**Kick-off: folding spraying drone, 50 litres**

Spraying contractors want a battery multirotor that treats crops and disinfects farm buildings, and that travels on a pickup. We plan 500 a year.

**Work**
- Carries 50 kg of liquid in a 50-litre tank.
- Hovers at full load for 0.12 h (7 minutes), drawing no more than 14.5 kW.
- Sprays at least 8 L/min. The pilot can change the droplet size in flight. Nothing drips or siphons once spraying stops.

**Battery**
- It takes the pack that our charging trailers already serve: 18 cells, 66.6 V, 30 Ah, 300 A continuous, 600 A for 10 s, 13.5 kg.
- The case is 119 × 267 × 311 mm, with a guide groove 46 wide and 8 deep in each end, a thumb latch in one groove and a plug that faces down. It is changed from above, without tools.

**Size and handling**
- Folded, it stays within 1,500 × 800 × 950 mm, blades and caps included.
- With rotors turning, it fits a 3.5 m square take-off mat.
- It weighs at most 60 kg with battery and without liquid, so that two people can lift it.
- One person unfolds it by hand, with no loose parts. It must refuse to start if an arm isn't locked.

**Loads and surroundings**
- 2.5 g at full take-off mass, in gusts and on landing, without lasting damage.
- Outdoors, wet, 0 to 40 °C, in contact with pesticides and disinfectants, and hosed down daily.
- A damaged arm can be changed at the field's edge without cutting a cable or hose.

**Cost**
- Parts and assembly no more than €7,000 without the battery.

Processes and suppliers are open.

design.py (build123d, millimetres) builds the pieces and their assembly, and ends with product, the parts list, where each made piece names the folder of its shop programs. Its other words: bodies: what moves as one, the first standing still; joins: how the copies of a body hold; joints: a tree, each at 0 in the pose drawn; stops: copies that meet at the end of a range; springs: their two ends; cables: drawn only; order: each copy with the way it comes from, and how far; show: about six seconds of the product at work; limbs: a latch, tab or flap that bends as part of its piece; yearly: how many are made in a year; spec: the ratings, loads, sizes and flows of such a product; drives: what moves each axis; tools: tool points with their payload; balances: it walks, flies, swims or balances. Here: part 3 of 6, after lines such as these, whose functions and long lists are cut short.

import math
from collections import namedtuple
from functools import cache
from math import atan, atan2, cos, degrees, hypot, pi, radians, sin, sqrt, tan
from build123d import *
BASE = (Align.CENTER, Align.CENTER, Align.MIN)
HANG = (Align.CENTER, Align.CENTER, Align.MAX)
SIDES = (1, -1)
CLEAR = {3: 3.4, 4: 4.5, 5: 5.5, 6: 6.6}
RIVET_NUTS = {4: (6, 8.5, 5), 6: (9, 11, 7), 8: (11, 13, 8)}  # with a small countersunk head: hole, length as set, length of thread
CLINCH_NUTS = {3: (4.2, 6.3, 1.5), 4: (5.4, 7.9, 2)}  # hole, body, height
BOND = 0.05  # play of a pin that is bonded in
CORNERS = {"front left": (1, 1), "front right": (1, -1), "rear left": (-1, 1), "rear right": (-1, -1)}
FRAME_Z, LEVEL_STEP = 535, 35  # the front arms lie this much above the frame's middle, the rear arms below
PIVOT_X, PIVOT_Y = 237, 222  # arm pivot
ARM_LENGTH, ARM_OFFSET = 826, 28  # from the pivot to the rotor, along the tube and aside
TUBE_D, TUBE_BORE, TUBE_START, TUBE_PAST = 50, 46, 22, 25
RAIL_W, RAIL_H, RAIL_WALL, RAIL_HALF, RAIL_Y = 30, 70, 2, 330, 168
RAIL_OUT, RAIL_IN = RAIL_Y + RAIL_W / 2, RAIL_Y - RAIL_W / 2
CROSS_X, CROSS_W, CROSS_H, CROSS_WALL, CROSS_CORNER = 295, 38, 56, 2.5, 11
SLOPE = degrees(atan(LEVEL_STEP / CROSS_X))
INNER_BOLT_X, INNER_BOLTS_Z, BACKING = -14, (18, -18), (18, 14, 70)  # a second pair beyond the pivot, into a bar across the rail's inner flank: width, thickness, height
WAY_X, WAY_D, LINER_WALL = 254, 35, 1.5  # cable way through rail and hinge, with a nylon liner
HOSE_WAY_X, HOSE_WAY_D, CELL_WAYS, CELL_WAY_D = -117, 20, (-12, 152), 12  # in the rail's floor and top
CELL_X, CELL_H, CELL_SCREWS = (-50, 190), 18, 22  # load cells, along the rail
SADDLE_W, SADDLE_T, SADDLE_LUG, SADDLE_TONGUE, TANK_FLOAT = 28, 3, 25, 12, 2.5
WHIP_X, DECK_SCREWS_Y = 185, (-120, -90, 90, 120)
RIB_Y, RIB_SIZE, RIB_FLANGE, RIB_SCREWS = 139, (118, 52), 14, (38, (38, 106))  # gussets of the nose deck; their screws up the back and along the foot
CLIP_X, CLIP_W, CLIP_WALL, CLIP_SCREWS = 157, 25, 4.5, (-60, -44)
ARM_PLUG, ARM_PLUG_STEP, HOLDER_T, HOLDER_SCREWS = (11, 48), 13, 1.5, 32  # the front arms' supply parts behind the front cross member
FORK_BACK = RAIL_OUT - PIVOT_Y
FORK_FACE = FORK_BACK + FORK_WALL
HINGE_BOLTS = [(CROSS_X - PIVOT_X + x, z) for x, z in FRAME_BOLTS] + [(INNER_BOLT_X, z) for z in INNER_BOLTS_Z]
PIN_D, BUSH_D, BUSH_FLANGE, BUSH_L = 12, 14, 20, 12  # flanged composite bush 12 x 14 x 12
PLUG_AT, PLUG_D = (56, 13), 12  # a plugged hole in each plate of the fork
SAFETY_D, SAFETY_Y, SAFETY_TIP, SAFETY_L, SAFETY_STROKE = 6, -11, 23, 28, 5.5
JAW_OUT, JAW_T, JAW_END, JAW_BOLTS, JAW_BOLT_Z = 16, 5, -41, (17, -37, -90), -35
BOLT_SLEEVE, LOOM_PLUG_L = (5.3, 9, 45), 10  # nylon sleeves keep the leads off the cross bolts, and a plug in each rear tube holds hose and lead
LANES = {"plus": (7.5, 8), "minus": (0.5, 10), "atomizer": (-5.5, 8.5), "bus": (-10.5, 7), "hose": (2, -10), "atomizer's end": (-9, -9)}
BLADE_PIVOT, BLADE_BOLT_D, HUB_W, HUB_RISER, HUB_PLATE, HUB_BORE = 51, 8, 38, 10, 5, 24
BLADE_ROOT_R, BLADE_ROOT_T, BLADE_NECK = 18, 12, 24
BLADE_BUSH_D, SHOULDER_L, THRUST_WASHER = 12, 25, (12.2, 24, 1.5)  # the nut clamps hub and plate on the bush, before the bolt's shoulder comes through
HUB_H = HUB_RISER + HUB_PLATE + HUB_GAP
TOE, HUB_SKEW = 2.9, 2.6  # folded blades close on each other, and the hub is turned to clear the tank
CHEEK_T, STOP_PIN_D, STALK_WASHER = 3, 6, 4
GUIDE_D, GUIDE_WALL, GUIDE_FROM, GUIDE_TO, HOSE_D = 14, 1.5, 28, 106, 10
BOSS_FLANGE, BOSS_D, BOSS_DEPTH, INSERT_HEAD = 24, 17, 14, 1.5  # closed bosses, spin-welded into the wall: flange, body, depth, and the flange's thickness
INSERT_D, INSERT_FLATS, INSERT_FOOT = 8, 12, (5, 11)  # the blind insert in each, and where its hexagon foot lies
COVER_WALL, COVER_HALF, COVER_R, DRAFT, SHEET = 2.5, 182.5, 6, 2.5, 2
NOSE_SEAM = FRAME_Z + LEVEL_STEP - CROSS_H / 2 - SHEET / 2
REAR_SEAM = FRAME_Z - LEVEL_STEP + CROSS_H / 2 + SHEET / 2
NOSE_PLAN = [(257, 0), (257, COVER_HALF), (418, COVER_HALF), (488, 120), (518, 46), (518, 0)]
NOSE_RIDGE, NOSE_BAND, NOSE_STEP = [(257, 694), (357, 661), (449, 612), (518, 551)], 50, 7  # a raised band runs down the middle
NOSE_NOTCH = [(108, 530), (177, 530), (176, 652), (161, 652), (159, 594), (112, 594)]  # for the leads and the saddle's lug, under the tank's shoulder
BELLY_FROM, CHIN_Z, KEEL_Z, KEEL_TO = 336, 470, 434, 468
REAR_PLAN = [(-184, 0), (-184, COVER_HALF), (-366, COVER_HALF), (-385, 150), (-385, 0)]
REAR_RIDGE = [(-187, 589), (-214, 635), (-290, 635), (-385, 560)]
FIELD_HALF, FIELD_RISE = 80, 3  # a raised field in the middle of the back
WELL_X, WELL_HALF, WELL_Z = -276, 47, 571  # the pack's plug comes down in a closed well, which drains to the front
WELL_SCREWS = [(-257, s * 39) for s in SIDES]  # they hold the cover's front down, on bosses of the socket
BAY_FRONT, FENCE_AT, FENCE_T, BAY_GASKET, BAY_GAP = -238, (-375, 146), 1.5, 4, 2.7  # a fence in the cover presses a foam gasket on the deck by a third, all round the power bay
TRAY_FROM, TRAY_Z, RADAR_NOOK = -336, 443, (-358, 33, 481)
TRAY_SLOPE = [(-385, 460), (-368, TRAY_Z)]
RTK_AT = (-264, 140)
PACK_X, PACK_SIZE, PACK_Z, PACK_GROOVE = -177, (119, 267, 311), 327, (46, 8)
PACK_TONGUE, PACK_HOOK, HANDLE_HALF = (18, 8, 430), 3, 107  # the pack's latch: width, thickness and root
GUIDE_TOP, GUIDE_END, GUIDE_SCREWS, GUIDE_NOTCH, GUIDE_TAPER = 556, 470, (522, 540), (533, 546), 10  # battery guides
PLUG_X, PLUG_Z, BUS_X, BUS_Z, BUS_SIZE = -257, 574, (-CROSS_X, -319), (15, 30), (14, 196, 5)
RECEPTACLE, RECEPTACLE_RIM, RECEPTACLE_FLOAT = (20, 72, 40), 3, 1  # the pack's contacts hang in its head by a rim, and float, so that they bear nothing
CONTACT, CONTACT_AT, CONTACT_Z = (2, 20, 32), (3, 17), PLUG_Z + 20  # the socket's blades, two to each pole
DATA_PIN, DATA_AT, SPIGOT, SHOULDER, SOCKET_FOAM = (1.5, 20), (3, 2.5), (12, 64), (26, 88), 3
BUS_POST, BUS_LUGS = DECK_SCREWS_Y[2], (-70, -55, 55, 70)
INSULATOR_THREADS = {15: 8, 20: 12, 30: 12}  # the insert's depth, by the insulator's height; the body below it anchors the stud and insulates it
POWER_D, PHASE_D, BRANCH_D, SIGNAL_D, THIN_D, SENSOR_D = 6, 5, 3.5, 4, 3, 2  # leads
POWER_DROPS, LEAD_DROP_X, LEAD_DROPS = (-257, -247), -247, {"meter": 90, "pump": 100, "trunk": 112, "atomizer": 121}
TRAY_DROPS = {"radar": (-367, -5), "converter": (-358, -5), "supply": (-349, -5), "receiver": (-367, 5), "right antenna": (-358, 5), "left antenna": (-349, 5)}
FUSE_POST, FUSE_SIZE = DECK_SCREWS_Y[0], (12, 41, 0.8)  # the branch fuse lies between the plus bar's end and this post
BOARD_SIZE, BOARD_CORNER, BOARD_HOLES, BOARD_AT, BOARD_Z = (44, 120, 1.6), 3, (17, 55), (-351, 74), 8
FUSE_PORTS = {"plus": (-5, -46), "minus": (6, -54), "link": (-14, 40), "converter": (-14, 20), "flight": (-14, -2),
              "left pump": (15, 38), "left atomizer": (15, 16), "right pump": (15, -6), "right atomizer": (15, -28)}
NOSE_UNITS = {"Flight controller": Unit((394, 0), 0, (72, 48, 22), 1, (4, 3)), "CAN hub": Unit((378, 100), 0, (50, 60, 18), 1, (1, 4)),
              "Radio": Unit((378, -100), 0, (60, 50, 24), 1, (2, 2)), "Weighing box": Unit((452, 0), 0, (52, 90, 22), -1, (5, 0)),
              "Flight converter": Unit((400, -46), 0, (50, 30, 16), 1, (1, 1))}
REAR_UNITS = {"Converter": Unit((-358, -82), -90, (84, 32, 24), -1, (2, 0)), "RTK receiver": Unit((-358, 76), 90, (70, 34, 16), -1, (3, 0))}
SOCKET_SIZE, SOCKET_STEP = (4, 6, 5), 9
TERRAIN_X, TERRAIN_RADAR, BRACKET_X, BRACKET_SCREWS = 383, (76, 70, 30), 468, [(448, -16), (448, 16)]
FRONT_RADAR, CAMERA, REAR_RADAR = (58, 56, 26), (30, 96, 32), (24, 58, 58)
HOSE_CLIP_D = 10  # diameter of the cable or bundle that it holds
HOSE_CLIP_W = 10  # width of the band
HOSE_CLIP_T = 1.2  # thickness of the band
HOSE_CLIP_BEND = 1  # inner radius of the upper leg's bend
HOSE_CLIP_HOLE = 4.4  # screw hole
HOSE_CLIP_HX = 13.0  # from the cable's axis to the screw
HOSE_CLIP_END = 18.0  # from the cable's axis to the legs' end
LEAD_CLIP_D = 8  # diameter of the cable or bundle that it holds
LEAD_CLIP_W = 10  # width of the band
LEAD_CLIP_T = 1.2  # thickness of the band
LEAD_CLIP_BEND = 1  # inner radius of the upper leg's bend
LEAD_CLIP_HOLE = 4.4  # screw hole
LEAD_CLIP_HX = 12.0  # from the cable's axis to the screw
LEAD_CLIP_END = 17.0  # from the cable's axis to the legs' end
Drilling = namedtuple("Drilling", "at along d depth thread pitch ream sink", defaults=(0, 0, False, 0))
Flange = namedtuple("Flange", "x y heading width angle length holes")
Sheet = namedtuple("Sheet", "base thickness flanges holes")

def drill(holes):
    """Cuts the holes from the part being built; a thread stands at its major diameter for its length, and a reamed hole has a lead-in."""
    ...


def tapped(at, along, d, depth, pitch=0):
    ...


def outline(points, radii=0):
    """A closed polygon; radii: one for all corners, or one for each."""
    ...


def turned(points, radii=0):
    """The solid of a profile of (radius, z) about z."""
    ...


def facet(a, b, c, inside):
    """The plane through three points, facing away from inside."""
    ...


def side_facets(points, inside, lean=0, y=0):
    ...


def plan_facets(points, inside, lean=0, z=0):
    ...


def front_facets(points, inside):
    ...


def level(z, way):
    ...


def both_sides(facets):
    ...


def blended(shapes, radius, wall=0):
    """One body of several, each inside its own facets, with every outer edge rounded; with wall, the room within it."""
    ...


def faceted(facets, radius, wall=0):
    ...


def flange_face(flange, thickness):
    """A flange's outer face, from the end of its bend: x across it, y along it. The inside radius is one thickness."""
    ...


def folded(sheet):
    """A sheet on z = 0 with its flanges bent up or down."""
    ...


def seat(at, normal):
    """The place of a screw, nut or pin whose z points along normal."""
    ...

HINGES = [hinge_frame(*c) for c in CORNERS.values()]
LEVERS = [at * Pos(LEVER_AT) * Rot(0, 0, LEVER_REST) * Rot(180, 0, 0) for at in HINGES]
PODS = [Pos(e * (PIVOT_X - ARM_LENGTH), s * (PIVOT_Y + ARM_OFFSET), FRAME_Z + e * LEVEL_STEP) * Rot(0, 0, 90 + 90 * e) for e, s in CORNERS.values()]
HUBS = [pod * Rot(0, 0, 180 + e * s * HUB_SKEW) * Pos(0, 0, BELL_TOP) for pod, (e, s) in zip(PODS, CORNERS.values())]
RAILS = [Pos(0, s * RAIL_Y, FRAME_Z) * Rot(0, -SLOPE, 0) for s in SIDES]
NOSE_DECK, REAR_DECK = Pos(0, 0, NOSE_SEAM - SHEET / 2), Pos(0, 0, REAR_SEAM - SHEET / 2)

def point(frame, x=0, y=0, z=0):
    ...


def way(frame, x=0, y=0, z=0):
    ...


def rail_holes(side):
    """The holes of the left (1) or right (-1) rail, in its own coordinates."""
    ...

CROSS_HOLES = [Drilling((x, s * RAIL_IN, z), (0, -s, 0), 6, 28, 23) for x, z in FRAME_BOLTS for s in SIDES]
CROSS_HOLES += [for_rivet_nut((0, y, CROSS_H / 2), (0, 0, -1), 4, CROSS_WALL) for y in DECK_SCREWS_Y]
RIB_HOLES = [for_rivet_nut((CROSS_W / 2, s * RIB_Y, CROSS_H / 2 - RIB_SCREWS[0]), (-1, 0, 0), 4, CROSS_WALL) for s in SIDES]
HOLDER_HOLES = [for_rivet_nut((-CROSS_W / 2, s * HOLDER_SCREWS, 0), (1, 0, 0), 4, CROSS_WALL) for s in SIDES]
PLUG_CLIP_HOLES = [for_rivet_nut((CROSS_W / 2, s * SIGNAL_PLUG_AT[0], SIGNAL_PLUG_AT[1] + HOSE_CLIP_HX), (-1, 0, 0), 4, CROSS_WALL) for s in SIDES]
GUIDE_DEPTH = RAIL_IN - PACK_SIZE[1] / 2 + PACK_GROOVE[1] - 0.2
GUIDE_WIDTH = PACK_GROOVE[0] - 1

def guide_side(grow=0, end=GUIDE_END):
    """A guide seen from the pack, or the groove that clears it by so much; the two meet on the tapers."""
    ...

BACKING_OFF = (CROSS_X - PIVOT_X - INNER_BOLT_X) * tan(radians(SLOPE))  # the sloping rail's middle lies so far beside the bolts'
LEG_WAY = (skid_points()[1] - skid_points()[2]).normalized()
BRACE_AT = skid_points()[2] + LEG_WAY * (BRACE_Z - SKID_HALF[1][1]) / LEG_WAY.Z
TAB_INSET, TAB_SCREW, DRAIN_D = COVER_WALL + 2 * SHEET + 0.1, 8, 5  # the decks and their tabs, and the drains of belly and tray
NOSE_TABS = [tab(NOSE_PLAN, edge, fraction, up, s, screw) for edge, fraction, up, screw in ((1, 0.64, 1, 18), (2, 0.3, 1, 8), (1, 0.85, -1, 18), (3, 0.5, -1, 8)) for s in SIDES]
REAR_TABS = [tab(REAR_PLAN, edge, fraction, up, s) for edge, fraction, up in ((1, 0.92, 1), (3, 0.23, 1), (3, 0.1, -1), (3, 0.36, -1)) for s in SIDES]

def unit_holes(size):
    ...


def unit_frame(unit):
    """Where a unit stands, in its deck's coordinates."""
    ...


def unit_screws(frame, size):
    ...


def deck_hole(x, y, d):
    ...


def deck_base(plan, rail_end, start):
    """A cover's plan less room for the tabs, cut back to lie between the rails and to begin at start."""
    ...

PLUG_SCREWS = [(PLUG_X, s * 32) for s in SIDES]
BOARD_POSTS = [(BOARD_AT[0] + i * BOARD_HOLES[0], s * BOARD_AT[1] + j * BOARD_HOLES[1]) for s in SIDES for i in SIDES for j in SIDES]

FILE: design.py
def rear_deck_sheet():
    """The floor of the power bay. Its windows pass lugs and plugs, and the gasket closes them."""
    with BuildSketch() as base:
        add(deck_base(REAR_PLAN, TRAY_FROM - 1, BAY_FRONT))
        for s in SIDES:
            with Locations((BAY_FRONT - 5, s * sum(BUS_LUGS[2:]) / 2)):
                RectangleRounded(20, 26, 3, align=(Align.MAX, Align.CENTER), mode=Mode.SUBTRACT)
            with Locations((BAY_FRONT - 5, s * (LEAD_DROPS["meter"] + LEAD_DROPS["atomizer"]) / 2)):
                RectangleRounded(14, 40, 3, align=(Align.MAX, Align.CENTER), mode=Mode.SUBTRACT)
        with Locations((TRAY_DROPS["converter"][0] + 1, 0)):
            RectangleRounded(29, 22, 3, mode=Mode.SUBTRACT)
    holes = [deck_hole(-CROSS_X, y, CLEAR[4]) for y in DECK_SCREWS_Y] + [deck_hole(*at, CLEAR[3]) for unit in REAR_UNITS.values() for at in unit_screws(unit_frame(unit), unit.size)]
    holes += [deck_hole(*at, CLEAR[4]) for at in PLUG_SCREWS] + [deck_hole(BUS_X[1], s * BUS_POST, CLINCH_NUTS[4][0]) for s in SIDES] + [deck_hole(*at, CLINCH_NUTS[3][0]) for at in BOARD_POSTS]
    return Sheet(base.sketch, SHEET, REAR_TABS, holes)


def make_rear_deck():
    return folded(rear_deck_sheet())


GASKET_HOLES = [((x, y), POWER_D) for x in POWER_DROPS for y in BUS_LUGS] + [(at, SIGNAL_D) for at in TRAY_DROPS.values()]
GASKET_HOLES += [((LEAD_DROP_X, s * y), SIGNAL_D) for lead, y in LEAD_DROPS.items() for s in SIDES if s < 0 or lead != "meter"]


def gasket_plan():
    """A frame under the fence, with a patch over each window. Each lead's hole grips it, and is slit to let the lug or plug through."""
    back, side, front, patch = REAR_PLAN[-1][0] + TAB_INSET, RAIL_IN - 4, BAY_FRONT - 5.5, SHOULDER[1] / 2 + 1
    room = [(front, patch), (-268, patch), (-268, 131), (front - 2, 131), (front - 2, side - 7), (back + 6, side - 7), (back + 6, 15.5), (-338, 15.5)]
    with BuildSketch() as plan:
        add(outline([(BAY_FRONT, -side), (BAY_FRONT, side), (back, side), (back, -side)], 3))
        add(outline(room + [(x, -y) for x, y in room[::-1]], 2), mode=Mode.SUBTRACT)
    return plan.face()


def make_bay_gasket():
    with BuildPart() as part:
        extrude(gasket_plan(), BAY_GASKET)
        drill([Drilling((*at, 0), (0, 0, 1), d, BAY_GASKET) for at, d in GASKET_HOLES])
    return part.part


def tab_seats(deck, tabs, up):
    """Where the screws of the upper (1) or lower (-1) cover bear on its outside."""
    return [deck * flange_face(t, SHEET).location * Pos(0, t.holes[0][1], COVER_WALL) for t in tabs if t.angle * up > 0]


def cover_holes(deck, tabs, up):
    return [Drilling(tuple(point(at, z=0.1)), tuple(way(at, z=-1)), CLEAR[3], COVER_WALL + 0.2) for at in tab_seats(deck, tabs, up)]


def cut_at(body, z, up):
    with BuildPart() as half:
        add(body)
        split(bisect_by=Plane.XY.offset(z), keep=Keep.TOP if up > 0 else Keep.BOTTOM)
    return half.part


def rail_room():
    """What the covers leave free round the rails, down past their rims."""
    with BuildPart() as room:
        for frame, s in zip(RAILS, SIDES):
            section = outline([(-s * (RAIL_W / 2 + 4), -90), (s * 30, -90), (s * 30, RAIL_H / 2 + 1), (-s * (RAIL_W / 2 + 1), RAIL_H / 2 + 1)])
            extrude(frame * (Plane.YZ * section), 400, both=True)
        extrude(Plane.XZ * outline([(-336, 480), (338, 480), (332, 640), (-331, 640)]), 300, both=True, mode=Mode.INTERSECT)
    return room.part


@cache
def nose_body(wall=0):
    mid, walls = (360, 0, 560), plan_facets(NOSE_PLAN, (360, 0, 560), DRAFT, NOSE_SEAM) + [level(NOSE_SEAM - 20, -1)]
    edge, foot = ([(x, NOSE_BAND + 1.5 * down, z - down) for x, z in NOSE_RIDGE] for down in (0, NOSE_STEP))
    band = side_facets(NOSE_RIDGE, mid) + [facet(a, b, c, mid) for a, b, c in zip(edge, edge[1:], foot)] + [Plane((0, NOSE_BAND + 25, 0), z_dir=(0, 1, 0))]
    sides = [facet(a, b, c, mid) for a, b, c in zip(foot, foot[1:], ((257, 160, 682), (357, 150, 643), (440, 140, 594)))]
    sides += side_facets([(x, z) for x, _, z in foot], mid) + [facet((257, COVER_HALF, 666), (418, COVER_HALF, 578), (257, 156, 686), mid)]
    return blended([both_sides(facets + walls) for facets in (sides, band)], COVER_R, wall)


def nose_form():
    (x0, z0), (x1, z1) = NOSE_RIDGE[:2]
    with BuildPart() as form:
        add(cut_at(nose_body(), NOSE_SEAM, 1))
        with BuildSketch(Plane((x0, 0, z0), x_dir=(x1 - x0, 0, z1 - z0), z_dir=(z0 - z1, 0, x1 - x0)).offset(-0.5)):  # sunk panel for the rating label
            with Locations((44, 0)):
                RectangleRounded(44, 56, 5)
        extrude(amount=2, taper=-30, mode=Mode.SUBTRACT)
    return form.part


NOSE_HOLES = cover_holes(NOSE_DECK, NOSE_TABS, 1)


def make_nose_cover(holes=NOSE_HOLES):
    with BuildPart() as part:
        add(nose_form())
        add(nose_body(COVER_WALL), mode=Mode.SUBTRACT)
        add(rail_room(), mode=Mode.SUBTRACT)
        for s in SIDES:
            extrude(Plane.YZ.offset(250) * outline([(s * y, z) for y, z in NOSE_NOTCH], [0, 0, 3, 3, 0, 6]), 20, dir=(1, 0, 0), mode=Mode.SUBTRACT)
        drill(holes)
    return part.part


@cache
def belly_body(wall=0):
    mid, plan = (400, 0, 500), [(BELLY_FROM, 0), (BELLY_FROM, COVER_HALF), *NOSE_PLAN[2:]]
    chin = plan_facets(plan, mid, -DRAFT, NOSE_SEAM) + [level(NOSE_SEAM + 20, 1), level(CHIN_Z, -1)] + front_facets([(COVER_HALF, 490), (160, CHIN_Z)], mid)
    keel = plan_facets([(BELLY_FROM + 6, 0), (BELLY_FROM + 6, 150), (400, 150), (KEEL_TO + 2, 48), (KEEL_TO + 2, 0)], mid, -4, CHIN_Z) + [level(500, 1), level(KEEL_Z, -1)]
    with BuildPart() as body:
        add(faceted(both_sides(chin), COVER_R, wall))
        add(faceted(both_sides(keel), COVER_R, wall))
    return body.part


def belly_form():
    return cut_at(belly_body(), NOSE_SEAM, -1)


TERRAIN_SEAT = Pos(TERRAIN_X, 0, KEEL_Z) * Rot(180, 0, 0)
BELLY_HOLES = cover_holes(NOSE_DECK, NOSE_TABS, -1)


def floor_holes(z, spots):
    return [Drilling((x, y, z - 1), (0, 0, 1), d, COVER_WALL + 2) for x, y, d in spots]


def make_belly(holes=BELLY_HOLES):
    with BuildPart() as part:
        add(belly_form())
        add(belly_body(COVER_WALL), mode=Mode.SUBTRACT)
        with Locations((BELLY_FROM, 0, NOSE_SEAM)):  # the deck passes over the rear wall
            Box(14, 2 * RAIL_IN, 3, mode=Mode.SUBTRACT)
        drill(floor_holes(KEEL_Z, [*((*at, CLEAR[3]) for at in unit_screws(TERRAIN_SEAT, TERRAIN_RADAR)), (TERRAIN_X, 0, 10), *((*at, CLEAR[4]) for at in BRACKET_SCREWS), (434, 42, 12)]))
        drill(floor_holes(CHIN_Z, [(484, 0, 10)]) + floor_holes(KEEL_Z, [(354, s * 130, DRAIN_D) for s in SIDES]) + holes)
    return part.part


def field_facets(slope, lean):
    """The raised field on the back of cover or tray; slope: the ends of the slanting face that it runs over."""
    mid, x = (-360, 0, REAR_SEAM), REAR_PLAN[-1][0] - FIELD_RISE
    a, b = (Vector(x - FIELD_RISE, FIELD_HALF, z) for x, z in slope)
    facets = plan_facets([(x + 44, FIELD_HALF + 10), (x + 10, FIELD_HALF + 10), (x, FIELD_HALF), (x, 0)], mid, lean, REAR_SEAM)
    return facets + side_facets([(p.X, p.Z) for p in (a, b)], mid) + [facet(a, b, a + Vector(1, 1, 0), mid)]


@cache
def rear_body(wall=0):
    mid, bay_mid, back = (-300, 0, 560), (-150, 0, 560), PACK_X - PACK_SIZE[0] / 2 - 1
    facets = side_facets(REAR_RIDGE, mid) + plan_facets(REAR_PLAN, mid, DRAFT, REAR_SEAM) + [level(REAR_SEAM - 20, -1)] + front_facets([(COVER_HALF, 612), (166, 635)], mid)
    field = field_facets(REAR_RIDGE[2:], DRAFT) + [level(REAR_RIDGE[2][1] - 1, 1), level(REAR_SEAM - 15, -1), Plane((WELL_X + 20, 0, 0), z_dir=(1, 0, 0))]
    bay = plan_facets([(back, 0), (back, 135), (-100, 135), (-100, 0)], bay_mid, -DRAFT, REAR_SEAM) + [level(700, 1), level(480, -1)]
    well = plan_facets([(WELL_X, 0), (WELL_X, WELL_HALF), (-100, WELL_HALF), (-100, 0)], bay_mid, -DRAFT, WELL_Z) + [level(700, 1), level(WELL_Z, -1)]
    with BuildPart() as body:
        add([faceted(both_sides(shape), COVER_R, wall) for shape in (facets, field)])
        add([faceted(both_sides(bay), 4, -wall), faceted(both_sides(well), 2, -wall)], mode=Mode.SUBTRACT)
    return body.part


def rear_form():
    return cut_at(rear_body(), REAR_SEAM, 1)


REAR_HOLES = cover_holes(REAR_DECK, REAR_TABS, 1)
RTK_SCREWS = 12


FENCE_Z = REAR_SEAM + SHEET / 2 + BAY_GAP


def bay_fence():
    """Hangs from the cover's roof round the back and sides of the bay; the cover's own wall closes the front."""
    (back, side), front = FENCE_AT, BAY_FRONT - 1
    with BuildPart() as fence:
        for s, mode in ((1, Mode.ADD), (-1, Mode.SUBTRACT)):
            with BuildSketch(Plane.XY.offset(FENCE_Z)):
                with Locations(((back + front) / 2, 0)):
                    RectangleRounded(front - back + s * FENCE_T, 2 * side + s * FENCE_T, 3 + s * FENCE_T / 2)
            extrude(amount=REAR_RIDGE[1][1] - FENCE_Z, taper=-s * 0.55, mode=mode)
        add(rear_body(COVER_WALL / 2), mode=Mode.INTERSECT)
    return fence.part


def make_rear_cover(holes=REAR_HOLES):
    top = REAR_RIDGE[1][1]
    with BuildPart() as part:
        add(rear_form())
        add(rear_body(COVER_WALL), mode=Mode.SUBTRACT)
        with BuildSketch(Plane.XY.offset(FENCE_Z)):  # the front wall ends on the gasket
            with Locations((BAY_FRONT - 2, 0)):
                Rectangle(6, 2 * FENCE_AT[1])
        extrude(amount=REAR_SEAM - FENCE_Z - 1, taper=-2, mode=Mode.SUBTRACT)
        add(bay_fence())
        add(rail_room(), mode=Mode.SUBTRACT)
        with BuildSketch(Plane.XY.offset(REAR_SEAM - 1)):  # room for the battery guides
            with Locations((PACK_X, 0)):
                Rectangle(GUIDE_WIDTH + 4, 2 * RAIL_IN + 4)
        extrude(amount=GUIDE_TOP - REAR_SEAM + 3, taper=1, mode=Mode.SUBTRACT)
        with BuildSketch(Plane.XY.offset(WELL_Z - COVER_WALL - 1)):  # the socket stands up through the well's floor
            with Locations((PLUG_X, 0)):
                RectangleRounded(SPIGOT[0] + 2, SPIGOT[1] + 2, 1)
        extrude(amount=COVER_WALL + 2, mode=Mode.SUBTRACT)
        drill(floor_holes(top - COVER_WALL, [(RTK_AT[0], s * RTK_AT[1] + dy, d) for s in SIDES for dy, d in ((0, 7), (RTK_SCREWS, CLEAR[3]), (-RTK_SCREWS, CLEAR[3]))]) + holes)
        drill(floor_holes(WELL_Z - COVER_WALL, [(*at, CLEAR[3]) for at in WELL_SCREWS]))
    return part.part


@cache
def tray_body(wall=0):
    mid, (x, half, z) = (-360, 0, 490), RADAR_NOOK
    facets = plan_facets([(TRAY_FROM, 0), (TRAY_FROM, COVER_HALF), *REAR_PLAN[2:]], mid, -DRAFT, REAR_SEAM) + [level(REAR_SEAM + 20, 1), level(TRAY_Z, -1)] + side_facets(TRAY_SLOPE, mid)
    field = field_facets(TRAY_SLOPE, -DRAFT) + [level(TRAY_Z + 1, -1), level(REAR_SEAM + 15, 1), Plane((TRAY_FROM - 10, 0, 0), z_dir=(1, 0, 0))]
    nook = plan_facets([(x, 0), (x, half), (-420, half), (-420, 0)], (-390, 0, 450), 2, z) + [level(z, 1), level(400, -1)]
    with BuildPart() as body:
        add([faceted(both_sides(shape), COVER_R, wall) for shape in (facets, field)])
        add(faceted(both_sides(nook), 2, -wall), mode=Mode.SUBTRACT)
    return body.part


def tray_form():
    return cut_at(tray_body(), REAR_SEAM, -1)


TRAY_HOLES = cover_holes(REAR_DECK, REAR_TABS, -1)
REAR_RADAR_X = RADAR_NOOK[0] - REAR_RADAR[0] / 2 - 2.5


def make_rear_tray(holes=TRAY_HOLES):
    with BuildPart() as part:
        add(tray_form())
        add(tray_body(COVER_WALL), mode=Mode.SUBTRACT)
        with Locations((TRAY_FROM, 0, REAR_SEAM)):  # the deck passes over the front wall
            Box(14, 2 * (COVER_HALF - 5), 3, mode=Mode.SUBTRACT)
        drill(floor_holes(RADAR_NOOK[2], [(REAR_RADAR_X, y, d) for y, d in ((0, 9), (20, CLEAR[3]), (-20, CLEAR[3]))]) + floor_holes(TRAY_Z, [(-354, s * 130, DRAIN_D) for s in SIDES]) + holes)
    return part.part


BRACKET_RADAR, BRACKET_CAMERA = 14, 60  # their screws, down the bracket's leg


def bracket_sheet():
    half = 26
    base = outline([(BRACKET_SCREWS[0][0] - 10, -half), (BRACKET_X, -half), (BRACKET_X, half), (BRACKET_SCREWS[0][0] - 10, half)], [4, 0, 0, 4])
    holes = [(s * 18, y, CLEAR[3]) for s in SIDES for y in (BRACKET_RADAR, BRACKET_CAMERA)] + [(0, BRACKET_CAMERA, 10)]
    return Sheet(base, SHEET, [Flange(BRACKET_X, 0, 0, 2 * half, -90, BRACKET_CAMERA + 12, holes)], [deck_hole(*at, CLINCH_NUTS[4][0]) for at in BRACKET_SCREWS])


def make_sensor_bracket():
    return folded(bracket_sheet())


# ================================================================ Battery and electrics
CONTACTS = [(PLUG_X + i * CONTACT_AT[0], s * CONTACT_AT[1]) for s in SIDES for i in SIDES]
DATA_PINS = [(PLUG_X + i * DATA_AT[0], s * DATA_AT[1]) for s in SIDES for i in SIDES]
PACK_TOP = PACK_Z + PACK_SIZE[2]
THUMB_TOP = PACK_TOP + 12


def contact_rooms(z):
    with BuildPart() as rooms:
        with Locations(*[(x, y, z) for x, y in CONTACTS]):
            Box(*CONTACT)
        with Locations(*[(x, y, z) for x, y in DATA_PINS]):
            Cylinder(DATA_PIN[0] / 2, DATA_PIN[1])
    return rooms.part

def make_battery():
    """Ribbed case with a guide groove in each end, a handle, and a plug head that overhangs at the rear."""
    (length, width, height), (wide, _, root), top = PACK_SIZE, PACK_TONGUE, PACK_TOP
    with BuildPart() as part:
        with BuildSketch(Plane.XY.offset(PACK_Z)):
            with Locations((PACK_X, 0)):
                RectangleRounded(length, width, 4)
        extrude(amount=height)
        chamfer(part.edges().group_by(Axis.Z)[-1], 3)
        for z in (PACK_Z + 22, top - 46):  # seams of the end caps
            with BuildSketch(Plane.XY.offset(z)):
                with Locations((PACK_X, 0)):
                    Rectangle(length + 2, width + 2)
                    RectangleRounded(length - 2, width - 2, 3, mode=Mode.SUBTRACT)
            extrude(amount=1, mode=Mode.SUBTRACT)
        with Locations((PACK_X, 0, PACK_Z - 1)):
            with GridLocations(length, 15, 2, 16):
                Box(5, 5, height - 50, align=BASE, mode=Mode.SUBTRACT)
            with GridLocations(84, width, 2, 2):  # seams of the side plates
                Box(1, 2, height, align=BASE, mode=Mode.SUBTRACT)
            with GridLocations(1, 75, 1, 2):  # ribs of the bottom
                Box(length, 5, 4, align=BASE, mode=Mode.SUBTRACT)
            with GridLocations(16, 1, 4, 1):
                Box(5, width - 40, 3, align=BASE, mode=Mode.SUBTRACT)
        for s in SIDES:
            extrude(Pos(PACK_X, s * width / 2, GUIDE_TOP) * guide_side((PACK_GROOVE[0] - GUIDE_WIDTH) / 2, PACK_Z - 1), PACK_GROOVE[1], both=True, mode=Mode.SUBTRACT)
        with Locations((PACK_X, HANDLE_HALF, root)):
            Box(wide + 2, width / 2 - HANDLE_HALF, height, align=(Align.CENTER, Align.MIN, Align.MIN), mode=Mode.SUBTRACT)
        with Locations((PACK_X, 0, PACK_Z)), GridLocations(80, 220, 2, 2):
            Box(18, 18, 3, align=HANG)
        with Locations((PLUG_X + 4, 0, PLUG_Z)):
            Box(42, 90, 50, align=BASE)
        with Locations((PLUG_X, 0, PLUG_Z)):
            Box(*(size + 2 * RECEPTACLE_FLOAT for size in RECEPTACLE[:2]), RECEPTACLE[2], align=BASE, mode=Mode.SUBTRACT)
        with Locations((PLUG_X, 0, PLUG_Z + RECEPTACLE[2])):
            Box(*(size + 2 * (RECEPTACLE_RIM + RECEPTACLE_FLOAT) for size in RECEPTACLE[:2]), RECEPTACLE_RIM, align=HANG, mode=Mode.SUBTRACT)
        with BuildSketch(Plane.YZ.offset(PACK_X)):
            add(outline([(-HANDLE_HALF, top), (14 - HANDLE_HALF, top + 26), (HANDLE_HALF - 14, top + 26), (HANDLE_HALF, top)], [0, 8, 8, 0]))
            add(outline([(-84, top - 1), (-78, top + 16), (78, top + 16), (84, top - 1)], [0, 5, 5, 0]), mode=Mode.SUBTRACT)
        extrude(amount=14, both=True)
        with Locations((PACK_X + 36, 0, top)):  # power button
            Cylinder(9, 1.5, align=BASE)
        with Locations((PACK_X, 0, top)), GridLocations(length - 22, width - 26, 2, 2):  # the lid's screws
            Cylinder(4, 4, mode=Mode.SUBTRACT)
    return part.part


def make_battery_receptacle():
    """Its funnel finds the socket's spigot, and centres it before the blades enter."""
    with BuildPart() as part:
        with Locations((PLUG_X, 0, PLUG_Z)):
            Box(*RECEPTACLE, align=BASE)
            Box(SPIGOT[0] + 0.4, SPIGOT[1] + 0.4, CONTACT_Z + 1 - PLUG_Z, align=BASE, mode=Mode.SUBTRACT)
        with Locations((PLUG_X, 0, PLUG_Z + RECEPTACLE[2])):
            Box(*(size + 2 * RECEPTACLE_RIM for size in RECEPTACLE[:2]), RECEPTACLE_RIM, align=HANG)
        chamfer(part.faces().sort_by(Axis.Z)[0].inner_wires()[0].edges(), 2)
        add(contact_rooms(CONTACT_Z + 1), mode=Mode.SUBTRACT)
    return part.part


def make_battery_latch():
    """The pack's springy tongue, in its left groove: it hooks into the guide's notch, and the thumb of the hand on the handle draws it in."""
    (wide, thick, root), floor, catch = PACK_TONGUE, RAIL_IN - GUIDE_DEPTH, GUIDE_NOTCH[1] - 0.2
    tip = floor + PACK_HOOK
    tongue = [(floor - thick, root), (floor, root), (floor, catch - 12), (tip, catch - 2), (tip, catch), (floor, catch), (floor, THUMB_TOP), (floor - thick, THUMB_TOP)]
    with BuildPart() as part:
        extrude(Plane.YZ.offset(PACK_X) * outline(tongue, [0] * 6 + [3, 3]), wide / 2, both=True)
    return part.part


SOCKET_Z = REAR_SEAM + SHEET / 2
WELL_BOSS = (6.5, 2)
FOAM_Z = WELL_Z - COVER_WALL - WELL_BOSS[1]  # the well's floor presses the foam on the socket's shoulder by a third
SOCKET_HOLES = [Drilling((x, y, 0), (0, 0, 1), 4, 10, 10) for x, y in PLUG_SCREWS] + [Drilling((x, 0, z), (0, 0, -1), 6, 12, 12) for x, z in zip(BUS_X, BUS_Z)]
SOCKET_HOLES += [Drilling((x, y, WELL_Z - COVER_WALL - SOCKET_Z), (0, 0, -1), 3, 8, 8) for x, y in WELL_SCREWS]
DATA_SOCKET = Drilling((PLUG_X - SHOULDER[0] / 2 + 5, 30, 30), (-1, 0, 0), 7, 5)


def make_battery_socket():
    """Blade connector on the rear deck, with a shelf that carries its two terminals, and a socket for the pack's data lead."""
    with BuildPart() as part:
        with Locations((PLUG_X, 0, 0)):
            Box(*SHOULDER, FOAM_Z - SOCKET_Z, align=BASE)
            Box(*SPIGOT, CONTACT_Z - SOCKET_Z, align=BASE)
        chamfer(part.edges().group_by(Axis.Z)[-1], 1)
        add(contact_rooms(CONTACT_Z - SOCKET_Z), mode=Mode.SUBTRACT)
        with Locations(*[(x, y, FOAM_Z - SOCKET_Z) for x, y in WELL_SCREWS]):
            Cylinder(WELL_BOSS[0] / 2, WELL_BOSS[1], align=BASE)
        with Locations((PLUG_X, 0, 0)):
            Box(PLUG_X - BUS_X[1], 36, BUS_Z[0], align=(Align.MAX, Align.CENTER, Align.MIN))
        with Locations((BUS_X[1], 0, 0)):
            Box(16, 36, BUS_Z[1], align=BASE)
        drill([*SOCKET_HOLES, DATA_SOCKET])
    return part.part


def make_socket_foam():
    with BuildPart() as part:
        with BuildSketch():
            RectangleRounded(*SHOULDER, 2)
            Rectangle(SPIGOT[0] + 1, SPIGOT[1] + 1, mode=Mode.SUBTRACT)
            with Locations(*[(x - PLUG_X, y) for x, y in WELL_SCREWS]):
                Circle(WELL_BOSS[0] / 2, mode=Mode.SUBTRACT)
        extrude(amount=SOCKET_FOAM)
    return part.part


def make_socket_blade():
    with BuildPart() as part:
        Box(*CONTACT)
        chamfer(part.edges().group_by(Axis.Z)[-1], 0.6)
    return part.part


def bus_bar_sheet():
    width, length, t = BUS_SIZE
    with BuildSketch() as bar:
        RectangleRounded(width, length, 3)
    holes = [Drilling((0, y, t), (0, 0, -1), d, t) for y, d in ((0, CLEAR[6]), (BUS_POST, CLEAR[5]), (-BUS_POST, CLEAR[5]))]
    return Sheet(bar.sketch, t, [], holes + [tapped((0, y, t), (0, 0, -1), 5, t) for y in BUS_LUGS])


def make_bus_bar():
    return folded(bus_bar_sheet())


LUGS = {10: (11, 1.5, 3.6), 2.5: (9, 1, 2)}  # by the lead's mm2: the palm's width and thickness, the barrel's radius


def cable_lug(size):
    """Tube lug for M5, its barrel toward +x."""
    width, palm, r = LUGS[size]
    with BuildPart() as part:
        with BuildSketch():
            with Locations((3, 0)):
                SlotOverall(width + 7, width)
            Circle(2.65, mode=Mode.SUBTRACT)
        extrude(amount=palm)
        with Locations(Pos(9, 0, r) * Rot(0, 90, 0)):
            Cylinder(r, 10, align=BASE)
    return part.part


def make_branch_fuse():
    with BuildPart() as part:
        with BuildSketch():
            RectangleRounded(*FUSE_SIZE[:2], 3)
            with GridLocations(1, -FUSE_POST - BUS_POST, 1, 2):
                Circle(CLEAR[5] / 2, mode=Mode.SUBTRACT)
        extrude(amount=FUSE_SIZE[2])
        Box(FUSE_SIZE[0], 13, 7, align=BASE)
    return part.part


ARM_PLUGS_Z = [n * ARM_PLUG_STEP / 2 for n in (3, 1, -1, -3)]


def in_line_plug(d, length):
    """A mated pair, about its middle, with a lead's entry in each end."""
    r, half = d / 2, length / 2
    end = [(0, half - 4), (3.2, half - 4), (3.2, half), (r - 1, half), (r, half - 6)]
    return turned(end + [(x, -z) for x, z in end[::-1]])


def make_plug_holder():
    """A comb on a strip; the plugs lie along y."""
    d = ARM_PLUG[0]
    with BuildPart() as part:
        Box(4 * ARM_PLUG_STEP + 2, 20, HOLDER_T + d / 2 + 2.5, align=BASE)
        with Locations(*[Pos(x, 0, HOLDER_T + d / 2) * Rot(90, 0, 0) for x in ARM_PLUGS_Z]):
            Cylinder(d / 2, 20, mode=Mode.SUBTRACT)
        with BuildSketch():
            SlotCenterToCenter(2 * HOLDER_SCREWS, 12, rotation=90)
            with GridLocations(1, 2 * HOLDER_SCREWS, 1, 2):
                Circle(CLEAR[4] / 2, mode=Mode.SUBTRACT)
        extrude(amount=HOLDER_T)
    return part.part


def make_loom_plug():
    r = TUBE_BORE / 2 + 1.4  # the tube squeezes it, and it grips hose and lead
    with BuildPart() as part:
        add(turned([(0, 0), (r, 0), (r, LOOM_PLUG_L), (0, LOOM_PLUG_L)], [0, 2.5, 2.5, 0]))
        drill([Drilling((*LANES[lane], 0), (0, 0, 1), d, LOOM_PLUG_L) for lane, d in (("hose", HOSE_D), ("atomizer's end", SIGNAL_D))])
    return part.part


def board():
    width, length, t = BOARD_SIZE
    with BuildPart() as part:
        with BuildSketch():
            RectangleRounded(width, length, BOARD_CORNER)
            with GridLocations(2 * BOARD_HOLES[0], 2 * BOARD_HOLES[1], 2, 2):
                Circle(1.6, mode=Mode.SUBTRACT)
        extrude(amount=t)
    return part.part


def make_fuse_board():
    with BuildPart() as part:
        add(board())
        drill([Drilling((*FUSE_PORTS[name], 0), (0, 0, 1), 3, BOARD_SIZE[2]) for name in ("plus", "minus")])
    return part.part


def make_spray_board():
    return board()


def socket_floors(size, sockets):
    """The floors of a unit's sockets: those in its back (-x), then those in its front."""
    return [[Vector(end * (size[0] / 2 - SOCKET_SIZE[0]), (n - (count - 1) / 2) * SOCKET_STEP, size[2] * 0.6) for n in range(count)] for end, count in zip((-1, 1), sockets)]


def cased_unit(size, holes, sockets=(0, 0)):
    """A bought module on z = 0."""
    length, width, height = size
    with BuildPart() as part:
        with BuildSketch():
            RectangleRounded(length, width, 4)
        extrude(amount=height)
        chamfer(part.edges().group_by(Axis.Z)[-1], 1.2)
        for floors, align in zip(socket_floors(size, sockets), (Align.MAX, Align.MIN)):
            for floor in floors:
                with Locations(floor):
                    Box(*SOCKET_SIZE, align=(align, Align.CENTER, Align.CENTER), mode=Mode.SUBTRACT)
        drill(holes)
    return part.part


def pair_of_holes(pitch, x=0):
    return [Drilling((x, s * pitch, 0), (0, 0, 1), 3, 8, 8) for s in SIDES]


FRONT_RADAR_HOLES, CAMERA_HOLES, REAR_RADAR_HOLES, RTK_HOLES = pair_of_holes(18, 18), pair_of_holes(18), pair_of_holes(20), pair_of_holes(RTK_SCREWS)


def make_camera():
    """Looks along z; a lamp stands on each side of the lens."""
    depth, width, height = CAMERA
    with BuildPart() as part:
        with BuildSketch():
            SlotOverall(width, height, rotation=90)
        extrude(amount=depth - 6)
        fillet(part.edges().group_by(Axis.Z)[-1], 3)
        Cylinder(12, depth, align=BASE)
        with Locations((0, 0, depth), (0, 32, depth - 6), (0, -32, depth - 6)):
            Cylinder(8, 3, mode=Mode.SUBTRACT)
        drill(CAMERA_HOLES)
    return part.part


def make_rear_radar():
    """Looks along -x, from a face that four screws hold on."""
    depth, width, height = REAR_RADAR
    with BuildPart() as part:
        add(cased_unit(REAR_RADAR, REAR_RADAR_HOLES))
        with Locations(Plane((-depth / 2, 0, height / 2), x_dir=(0, 1, 0), z_dir=(-1, 0, 0))), GridLocations(width - 14, height - 10, 2, 2):
            Cylinder(2.5, 1.2, align=BASE)
    return part.part


def make_rtk_antenna():
    with BuildPart() as part:
        add(turned([(0, 0), (20, 0), (16, 35), (0, 35)], [0, 0, 4, 0]))
        drill(RTK_HOLES)
    return part.part


WHIP_L, WHIP_STUD = 172, 13


def make_whip_antenna():
    """Its swivel base screws into the rail's underside, and the whip hangs plumb."""
    with BuildPart() as part:
        add(turned([(0, WHIP_STUD), (4, WHIP_STUD), (4, 0), (7, 0), (7, -14), (0, -14)]))
        add(Pos(0, 0, -11) * Rot(0, SLOPE, 0) * turned([(0, 0), (6, 0), (6, -68), (4.5, -72), (3.5, -WHIP_L), (0, -WHIP_L)], [0, 0, 0, 0, 2, 0]))
    return part.part


CELL_HOLES = [tapped((0, 0, CELL_H - SADDLE_T), (0, 0, -1), 4, 9)]


def make_load_cell():
    with BuildPart() as part:
        with BuildSketch():
            RectangleRounded(2 * CELL_SCREWS + 12, RAIL_W - 2, 4)
            with GridLocations(2 * CELL_SCREWS, 1, 2, 1):
                Circle(CLEAR[4] / 2, mode=Mode.SUBTRACT)
        extrude(amount=5)
        with BuildSketch():
            RectangleRounded(30, RAIL_W - 2, 4)
        extrude(amount=CELL_H - SADDLE_T - 2)
        Cylinder(9, CELL_H - SADDLE_T, align=BASE)
        drill(CELL_HOLES)
    return part.part


# ================================================================ Standard parts
def cap_screw(d, length):
    head, key = {3: (5.5, 2.5), 4: (7, 3), 5: (8.5, 4), 6: (10, 5)}[d]
    with BuildPart() as part:
        add(turned([(0, -length), (d * 0.39, -length), (d / 2, d * 0.11 - length), (d / 2, 0), (head / 2, 0), (head / 2, d * 0.9), (head * 0.45, d), (0, d)]))
        with BuildSketch(Plane.XY.offset(d)):
            RegularPolygon(key / 2, 6, major_radius=False)
        extrude(amount=-0.55 * d, mode=Mode.SUBTRACT)
    return part.part


def button_screw(d, length, head=None, height=None):
    head, height, key = head or 1.9 * d, height or 0.55 * d, {3: 2, 3.5: 2, 4: 2.5, 5: 3, 6: 4}[d]
    with BuildPart() as part:
        add(turned([(0, -length), (d * 0.39, -length), (d / 2, d * 0.11 - length), (d / 2, 0), (head / 2, 0), (head / 2, height * 0.15), (head * 0.42, height * 0.6), (head * 0.25, height), (0, height)]))
        with BuildSketch(Plane.XY.offset(height)):
            RegularPolygon(key / 2, 6, major_radius=False)
        extrude(amount=-0.6 * height, mode=Mode.SUBTRACT)
    return part.part


def tapping_screw():
    return turned([(0, -16), (0.35, -16), (1.75, -13.2), (1.75, 0), (3.3, 0), (3.3, 1.7), (2.25, 2.9), (0, 2.9)])


def lock_nut(d):
    flats, hexagon, height = {4: (7, 3.2, 5), 5: (8, 4.7, 6.2), 6: (10, 5.2, 7)}[d]
    with BuildPart() as part:
        with BuildSketch():
            RegularPolygon(flats / 2, 6, major_radius=False)
        extrude(amount=hexagon)
        with Locations((0, 0, hexagon)):
            Cone(flats * 0.47, flats * 0.4, height - hexagon, align=BASE)
        Cylinder(d / 2, height, align=BASE, mode=Mode.SUBTRACT)
    return part.part


def e_clip(groove, outside, thickness):
    with BuildPart() as part:
        with BuildSketch():
            Circle(outside / 2)
            Circle(groove / 2, mode=Mode.SUBTRACT)
            Rectangle(outside, groove * 0.85, align=(Align.MIN, Align.CENTER), mode=Mode.SUBTRACT)
        extrude(amount=thickness)
    return part.part


def dowel(d, length):
    return turned([(0, 0), (d / 2 - 0.3, 0), (d / 2, 0.6), (d / 2, length - 0.6), (d / 2 - 0.3, length), (0, length)])


SHOULDER_SCREWS = {6: (5, 9.5, 10, 4.5, 3), 8: (6, 11, 13, 5.5, 4)}  # ISO 7379: thread, its length, head, its height, key


def shoulder_screw(d, length):
    """z = 0 at the shoulder's end."""
    m, thread, head, height, key = SHOULDER_SCREWS[d]
    top = length + height
    with BuildPart() as part:
        add(turned([(0, -thread), (m * 0.4, -thread), (m / 2, m * 0.1 - thread), (m / 2, 0), (d / 2, 0), (d / 2, length), (head / 2, length), (head / 2, top - 0.5), (head / 2 - 0.5, top), (0, top)]))
        with BuildSketch(Plane.XY.offset(top)):
            RegularPolygon(key / 2, 6, major_radius=False)
        extrude(amount=-0.6 * height, mode=Mode.SUBTRACT)
    return part.part


def spring_pin(d, length):
    """ISO 8752, as fitted, down from z = 0."""
    r, bore, taper = d / 2, 0.31 * d, 0.2 * d
    with BuildPart() as part:
        add(turned([(bore, 0), (r - taper / 2, 0), (r, -taper), (r, taper - length), (r - taper / 2, -length), (bore, -length)]))
        Box(0.12 * d, d, length, align=(Align.CENTER, Align.MAX, Align.MAX), mode=Mode.SUBTRACT)
    return part.part


def disc_spring(bore, outside, thickness, _, fitted):
    """As fitted, with its outer edge on z = 0."""
    return turned([(outside / 2, 0), (outside / 2, thickness), (bore / 2, fitted), (bore / 2, fitted - thickness)])


def standoff(flats, height, stud, d):
    """Hexagon post with a stud below and a tapped hole above."""
    with BuildPart() as part:
        with BuildSketch():
            RegularPolygon(flats / 2, 6, major_radius=False)
        extrude(amount=height)
        Cylinder(stud[0] / 2, stud[1], align=HANG)
        drill([Drilling((0, 0, height), (0, 0, -1), d, INSULATOR_THREADS[height])])
    return part.part


def flanged_bush():
    return turned([(PIN_D / 2, 1), (BUSH_FLANGE / 2, 1), (BUSH_FLANGE / 2, 0), (BUSH_D / 2, 0), (BUSH_D / 2, 1.6 - BUSH_L), (BUSH_D / 2 - 0.2, 1 - BUSH_L), (PIN_D / 2, 1 - BUSH_L)])


def grommet(hole, bore, outside):
    """Pushes into a wall of 2, whose outer face is z = 0."""
    r, back = hole / 2, -RAIL_WALL
    return turned([(bore / 2, 2), (outside / 2, 2), (outside / 2, 0), (r, 0), (r, back), (r + 1, back), (r + 1, back - 0.5), (r - 0.5, back - 2.5), (bore / 2, back - 2.5)], [0.4, 0.8] + [0] * 7)


def fork_plug():
    r = PLUG_D / 2 - BOND
    return turned([(0, -4), (r - 0.4, -4), (r, -3.4), (r, 0), (7.5, 0), (7, 1.5), (0, 2)])


def liner(hole, length):
    """A plain sleeve with rounded lips, down from z = 0."""
    r, bore = hole / 2 - BOND, hole / 2 - LINER_WALL
    return turned([(bore, 0), (r, 0), (r, -length), (bore, -length)], [1, 0, 0, 1])


def insert_thread(d):
    return tapped((0, 0, INSERT_HEAD), (0, 0, -1), d, INSERT_FOOT[1])


def insert_outside():
    top, bottom = INSERT_FOOT
    with BuildPart() as part:
        with BuildSketch(Plane.XY.offset(-bottom)):
            RegularPolygon(INSERT_FLATS / 2, 6, major_radius=False)
        extrude(amount=bottom - top)
        with Locations((0, 0, INSERT_HEAD)):
            Cylinder(INSERT_D / 2, top + INSERT_HEAD, align=HANG)
    return part.part


def blind_insert(d):
    with BuildPart() as part:
        add(insert_outside())
        drill([insert_thread(d)])
    return part.part


def weld_boss():
    """Flange and body fuse to the tank, and the liquid meets no metal; z = 0 in the tank's face."""
    with BuildPart() as part:
        add(turned([(0, INSERT_HEAD), (BOSS_FLANGE / 2, INSERT_HEAD), (BOSS_FLANGE / 2, 0), (BOSS_D / 2, 0), (BOSS_D / 2, 1 - BOSS_DEPTH), (BOSS_D / 2 - 1, -BOSS_DEPTH), (0, -BOSS_DEPTH)]))
        add(insert_outside(), mode=Mode.SUBTRACT)
    return part.part


def make_hose_clip_band():
    r, b = HOSE_CLIP_D / 2 + HOSE_CLIP_T / 2, HOSE_CLIP_BEND + HOSE_CLIP_T / 2  # to the middle of the band: the loop, the upper leg's bend
    zl, zu = r + HOSE_CLIP_T / 2, 1.5 * HOSE_CLIP_T + 0.2
    fall = math.asin((zl - zu - b) / (r + b))
    xb = (r + b) * math.cos(fall)
    deg = math.degrees(fall)
    with BuildPart() as band:
        with BuildLine(Plane.XZ) as path:
            Line((HOSE_CLIP_END, HOSE_CLIP_T / 2), (0, HOSE_CLIP_T / 2))
            CenterArc((0, zl), r, -90, -270 - deg)
            CenterArc((xb, zu + b), b, 180 - deg, 90 + deg)
            Line((xb, zu), (HOSE_CLIP_END, zu))
        with BuildSketch(Plane(origin=(HOSE_CLIP_END, 0, HOSE_CLIP_T / 2), x_dir=(0, 1, 0), z_dir=(-1, 0, 0))):
            Rectangle(HOSE_CLIP_W, HOSE_CLIP_T)
        sweep(path=path.line)
        with Locations((HOSE_CLIP_HX, 0)):
            Cylinder(HOSE_CLIP_HOLE / 2, 10, mode=Mode.SUBTRACT)
        fillet(band.edges().filter_by(Axis.Z).group_by(Axis.X)[-1], 0.4 * HOSE_CLIP_W)  # the legs' rounded ends
    return band.part


def make_lead_clip_band():
    r, b = LEAD_CLIP_D / 2 + LEAD_CLIP_T / 2, LEAD_CLIP_BEND + LEAD_CLIP_T / 2  # to the middle of the band: the loop, the upper leg's bend
    zl, zu = r + LEAD_CLIP_T / 2, 1.5 * LEAD_CLIP_T + 0.2
    fall = math.asin((zl - zu - b) / (r + b))
    xb = (r + b) * math.cos(fall)
    deg = math.degrees(fall)
    with BuildPart() as band:
        with BuildLine(Plane.XZ) as path:
            Line((LEAD_CLIP_END, LEAD_CLIP_T / 2), (0, LEAD_CLIP_T / 2))
            CenterArc((0, zl), r, -90, -270 - deg)
            CenterArc((xb, zu + b), b, 180 - deg, 90 + deg)
            Line((xb, zu), (LEAD_CLIP_END, zu))
        with BuildSketch(Plane(origin=(LEAD_CLIP_END, 0, LEAD_CLIP_T / 2), x_dir=(0, 1, 0), z_dir=(-1, 0, 0))):
            Rectangle(LEAD_CLIP_W, LEAD_CLIP_T)
        sweep(path=path.line)
        with Locations((LEAD_CLIP_HX, 0)):
            Cylinder(LEAD_CLIP_HOLE / 2, 10, mode=Mode.SUBTRACT)
        fillet(band.edges().filter_by(Axis.Z).group_by(Axis.X)[-1], 0.4 * LEAD_CLIP_W)  # the legs' rounded ends
    return band.part


def flush_rivet_nut(d):
    """As set, without the collar that it throws up behind the wall"""
    hole, length, thread = RIVET_NUTS[d]
    neck = d / 2 + 0.35
    return turned([(neck, 0), (hole / 2 + 0.5, 0), (hole / 2, -0.5), (hole / 2, -length), (d / 2, -length), (d / 2, thread - length), (neck, thread - length)])


def clinch_nut(d):
    hole, body, height = CLINCH_NUTS[d]
    return turned([(d / 2, -0.9), (hole / 2, -0.9), (hole / 2, 0), (body / 2, 0), (body / 2, height), (d / 2, height)])


def countersunk_screw(d, length):
    with BuildPart() as part:
        add(turned([(0, -length), (d * 0.39, -length), (d / 2, d * 0.11 - length), (d / 2, -0.62 * d), (1.12 * d, 0), (0, 0)]))
        with BuildSketch():
            RegularPolygon(0.31 * d, 6, major_radius=False)
        extrude(amount=-0.45 * d, mode=Mode.SUBTRACT)
    return part.part


def o_ring(bore, cord):
    with BuildPart() as part:
        Torus((bore + cord) / 2, cord / 2)
    return part.part


# ================================================================ Where the copies stand
X, Y, Z = Vector(1, 0, 0), Vector(0, 1, 0), Vector(0, 0, 1)
FLIP = Rot(180, 0, 0)
ENDS = list(CORNERS.values())
UPRIGHT = [Pos(at.position) for at in HINGES]
CROSSES = [Pos(e * CROSS_X, 0, FRAME_Z + e * LEVEL_STEP) * Rot(90 + 90 * e, 0, 0) for e in SIDES]
LEVER_PINS = [Pos(at.position) for at in LEVERS]
CLIPS = [Plane((-e * CLIP_X, s * (PIVOT_Y + ARM_OFFSET), FRAME_Z + e * LEVEL_STEP), x_dir=(e * s, 0, 0), z_dir=(0, 0, e)).location for e, s in ENDS]
GUIDES = [Pos(PACK_X, s * RAIL_IN, GUIDE_TOP) * Rot(0, 0, 90 - 90 * s) for s in SIDES]
CELLS = [rail_at * Pos(x, 0, RAIL_H / 2) for rail_at in RAILS for x in CELL_X]
SAFETIES = [at * Plane((SAFETY_TIP, SAFETY_Y, 0), x_dir=Y, z_dir=X).location for at in LEVERS]
RIBS = [Pos(CROSS_X + CROSS_W / 2, s * RIB_Y + 2 * SHEET + RIB_FLANGE / 2, NOSE_SEAM + SHEET / 2) * Rot(90, 0, 0) for s in SIDES]
BLADE_Z = HUB_H - THRUST_WASHER[2] - BLADE_ROOT_T / 2
BLADES = [[hub * Pos(0, k * BLADE_PIVOT, BLADE_Z) * Rot(0, 0, -k * TOE) for k in SIDES] for hub in HUBS]
BRACKET = Pos(0, 0, KEEL_Z - SHEET)
BRACKET_FACE = BRACKET * flange_face(bracket_sheet().flanges[0], SHEET).location
BUSES = [REAR_DECK * Pos(x, 0, SHEET + z) for x, z in zip(BUS_X, BUS_Z)]
PLUG_HOLDER = Plane((CROSS_X - CROSS_W / 2, 0, FRAME_Z + LEVEL_STEP), x_dir=Z, z_dir=-X).location
PLUG_CLIPS = [CROSSES[1] * Plane(hole.at, x_dir=Z, z_dir=X).location for hole in PLUG_CLIP_HOLES]
UNITS = {**NOSE_UNITS, **REAR_UNITS}
UNIT_AT = {name: (NOSE_DECK if name in NOSE_UNITS else REAR_DECK) * unit_frame(unit) for name, unit in UNITS.items()}


def tee_frame(end, side):
    up = Vector(end * LEG_WAY.X, side * LEG_WAY.Y, LEG_WAY.Z)
    return Plane((end * BRACE_AT.X, side * BRACE_AT.Y, BRACE_AT.Z), x_dir=up, z_dir=up.cross(Y * -side)).location


TEES = [tee_frame(*c) for c in ENDS]


def on(frames, *spots):
    """Each spot on each frame: a Location, or a point and the way that the copy's z points."""
    return [frame * (spot if isinstance(spot, Location) else seat(*spot)) for frame in frames for spot in spots]


def behind(frames, holes, grip):
    """Screws that go into a unit's tapped holes through so much sheet."""
    return on(frames, *[(Vector(h.at) - Vector(h.along) * grip, -Vector(h.along)) for h in holes])


def rivet_nuts(frame, holes, d):
    return behind([frame], [h for h in holes if h.sink and h.d == RIVET_NUTS[d][0]], 0)


def unit_fixings(units):
    return [at for name in units for at in behind([UNIT_AT[name]], unit_holes(UNITS[name].size), SHEET)]


def jaw_fixings(side, cheeks=(False, True)):
    """The rear pods' first two pinch bolts also carry the atomizer's cheeks."""
    spots = [(pod, x, k > 1 and x != JAW_BOLTS[2]) for k, pod in enumerate(PODS) for x in JAW_BOLTS]
    return [pod * seat((x, side * (JAW_OUT + CHEEK_T * cheek), JAW_BOLT_Z), Y * side) for pod, x, cheek in spots if cheek in cheeks]


HERE = [Location()]
BAR_ENDS = on(BUSES, *[Pos(0, s * BUS_POST, BUS_SIZE[2]) for s in SIDES])
FUSE_END = BUSES[0] * Pos(0, FUSE_POST, BUS_SIZE[2] + FUSE_SIZE[2])
BRANCH_LUGS = [FUSE_END * Rot(0, 0, 180), BAR_ENDS[3] * Rot(0, 0, -90)]
AT = {
    "Left rail": RAILS[:1], "Right rail": RAILS[1:],
    "Cross member": CROSSES,
    "Rivet nut": [at for k, s in enumerate(SIDES) for at in rivet_nuts(RAILS[k], rail_holes(s), 4)] + [at for cross in CROSSES for at in rivet_nuts(cross, CROSS_HOLES, 4)]
    + rivet_nuts(CROSSES[0], RIB_HOLES + HOLDER_HOLES, 4) + rivet_nuts(CROSSES[1], PLUG_CLIP_HOLES, 4),
    "Antenna rivet nut": [at for k, s in enumerate(SIDES) for at in rivet_nuts(RAILS[k], rail_holes(s), 8)],
    "Leg rivet nut": [at for k, s in enumerate(SIDES) for at in rivet_nuts(RAILS[k], rail_holes(s), 6)],
    "Crush sleeve": on(HINGES, *[((x, FORK_BACK, z), -Y) for x, z in HINGE_BOLTS]),
    "Grommet": on(HINGES, ((WAY_X - PIVOT_X, FORK_BACK - RAIL_W, 0), -Y)),
    "Hose grommet": on(RAILS, ((HOSE_WAY_X, 0, -RAIL_H / 2), -Z)),
    "Cell grommet": on(RAILS, *[Pos(x, 0, RAIL_H / 2) for x in CELL_WAYS]),
    "Hinge base": HINGES,
    "Frame bolt": on(HINGES, *[((x, FORK_FACE - 6.5, z), Y) for x, z in HINGE_BOLTS[:4]]),
    "Inner frame bolt": on(HINGES, *[((x, FORK_FACE - 6.5, z), Y) for x, z in HINGE_BOLTS[4:]]),
    "Backing bar": [Pos(point(at, INNER_BOLT_X, FORK_BACK - RAIL_W - BACKING[1] / 2) - Z * e * BACKING_OFF) * Plane((0, 0, 0), x_dir=X * e * s, z_dir=Z * e).location for at, (e, s) in zip(HINGES, ENDS)],
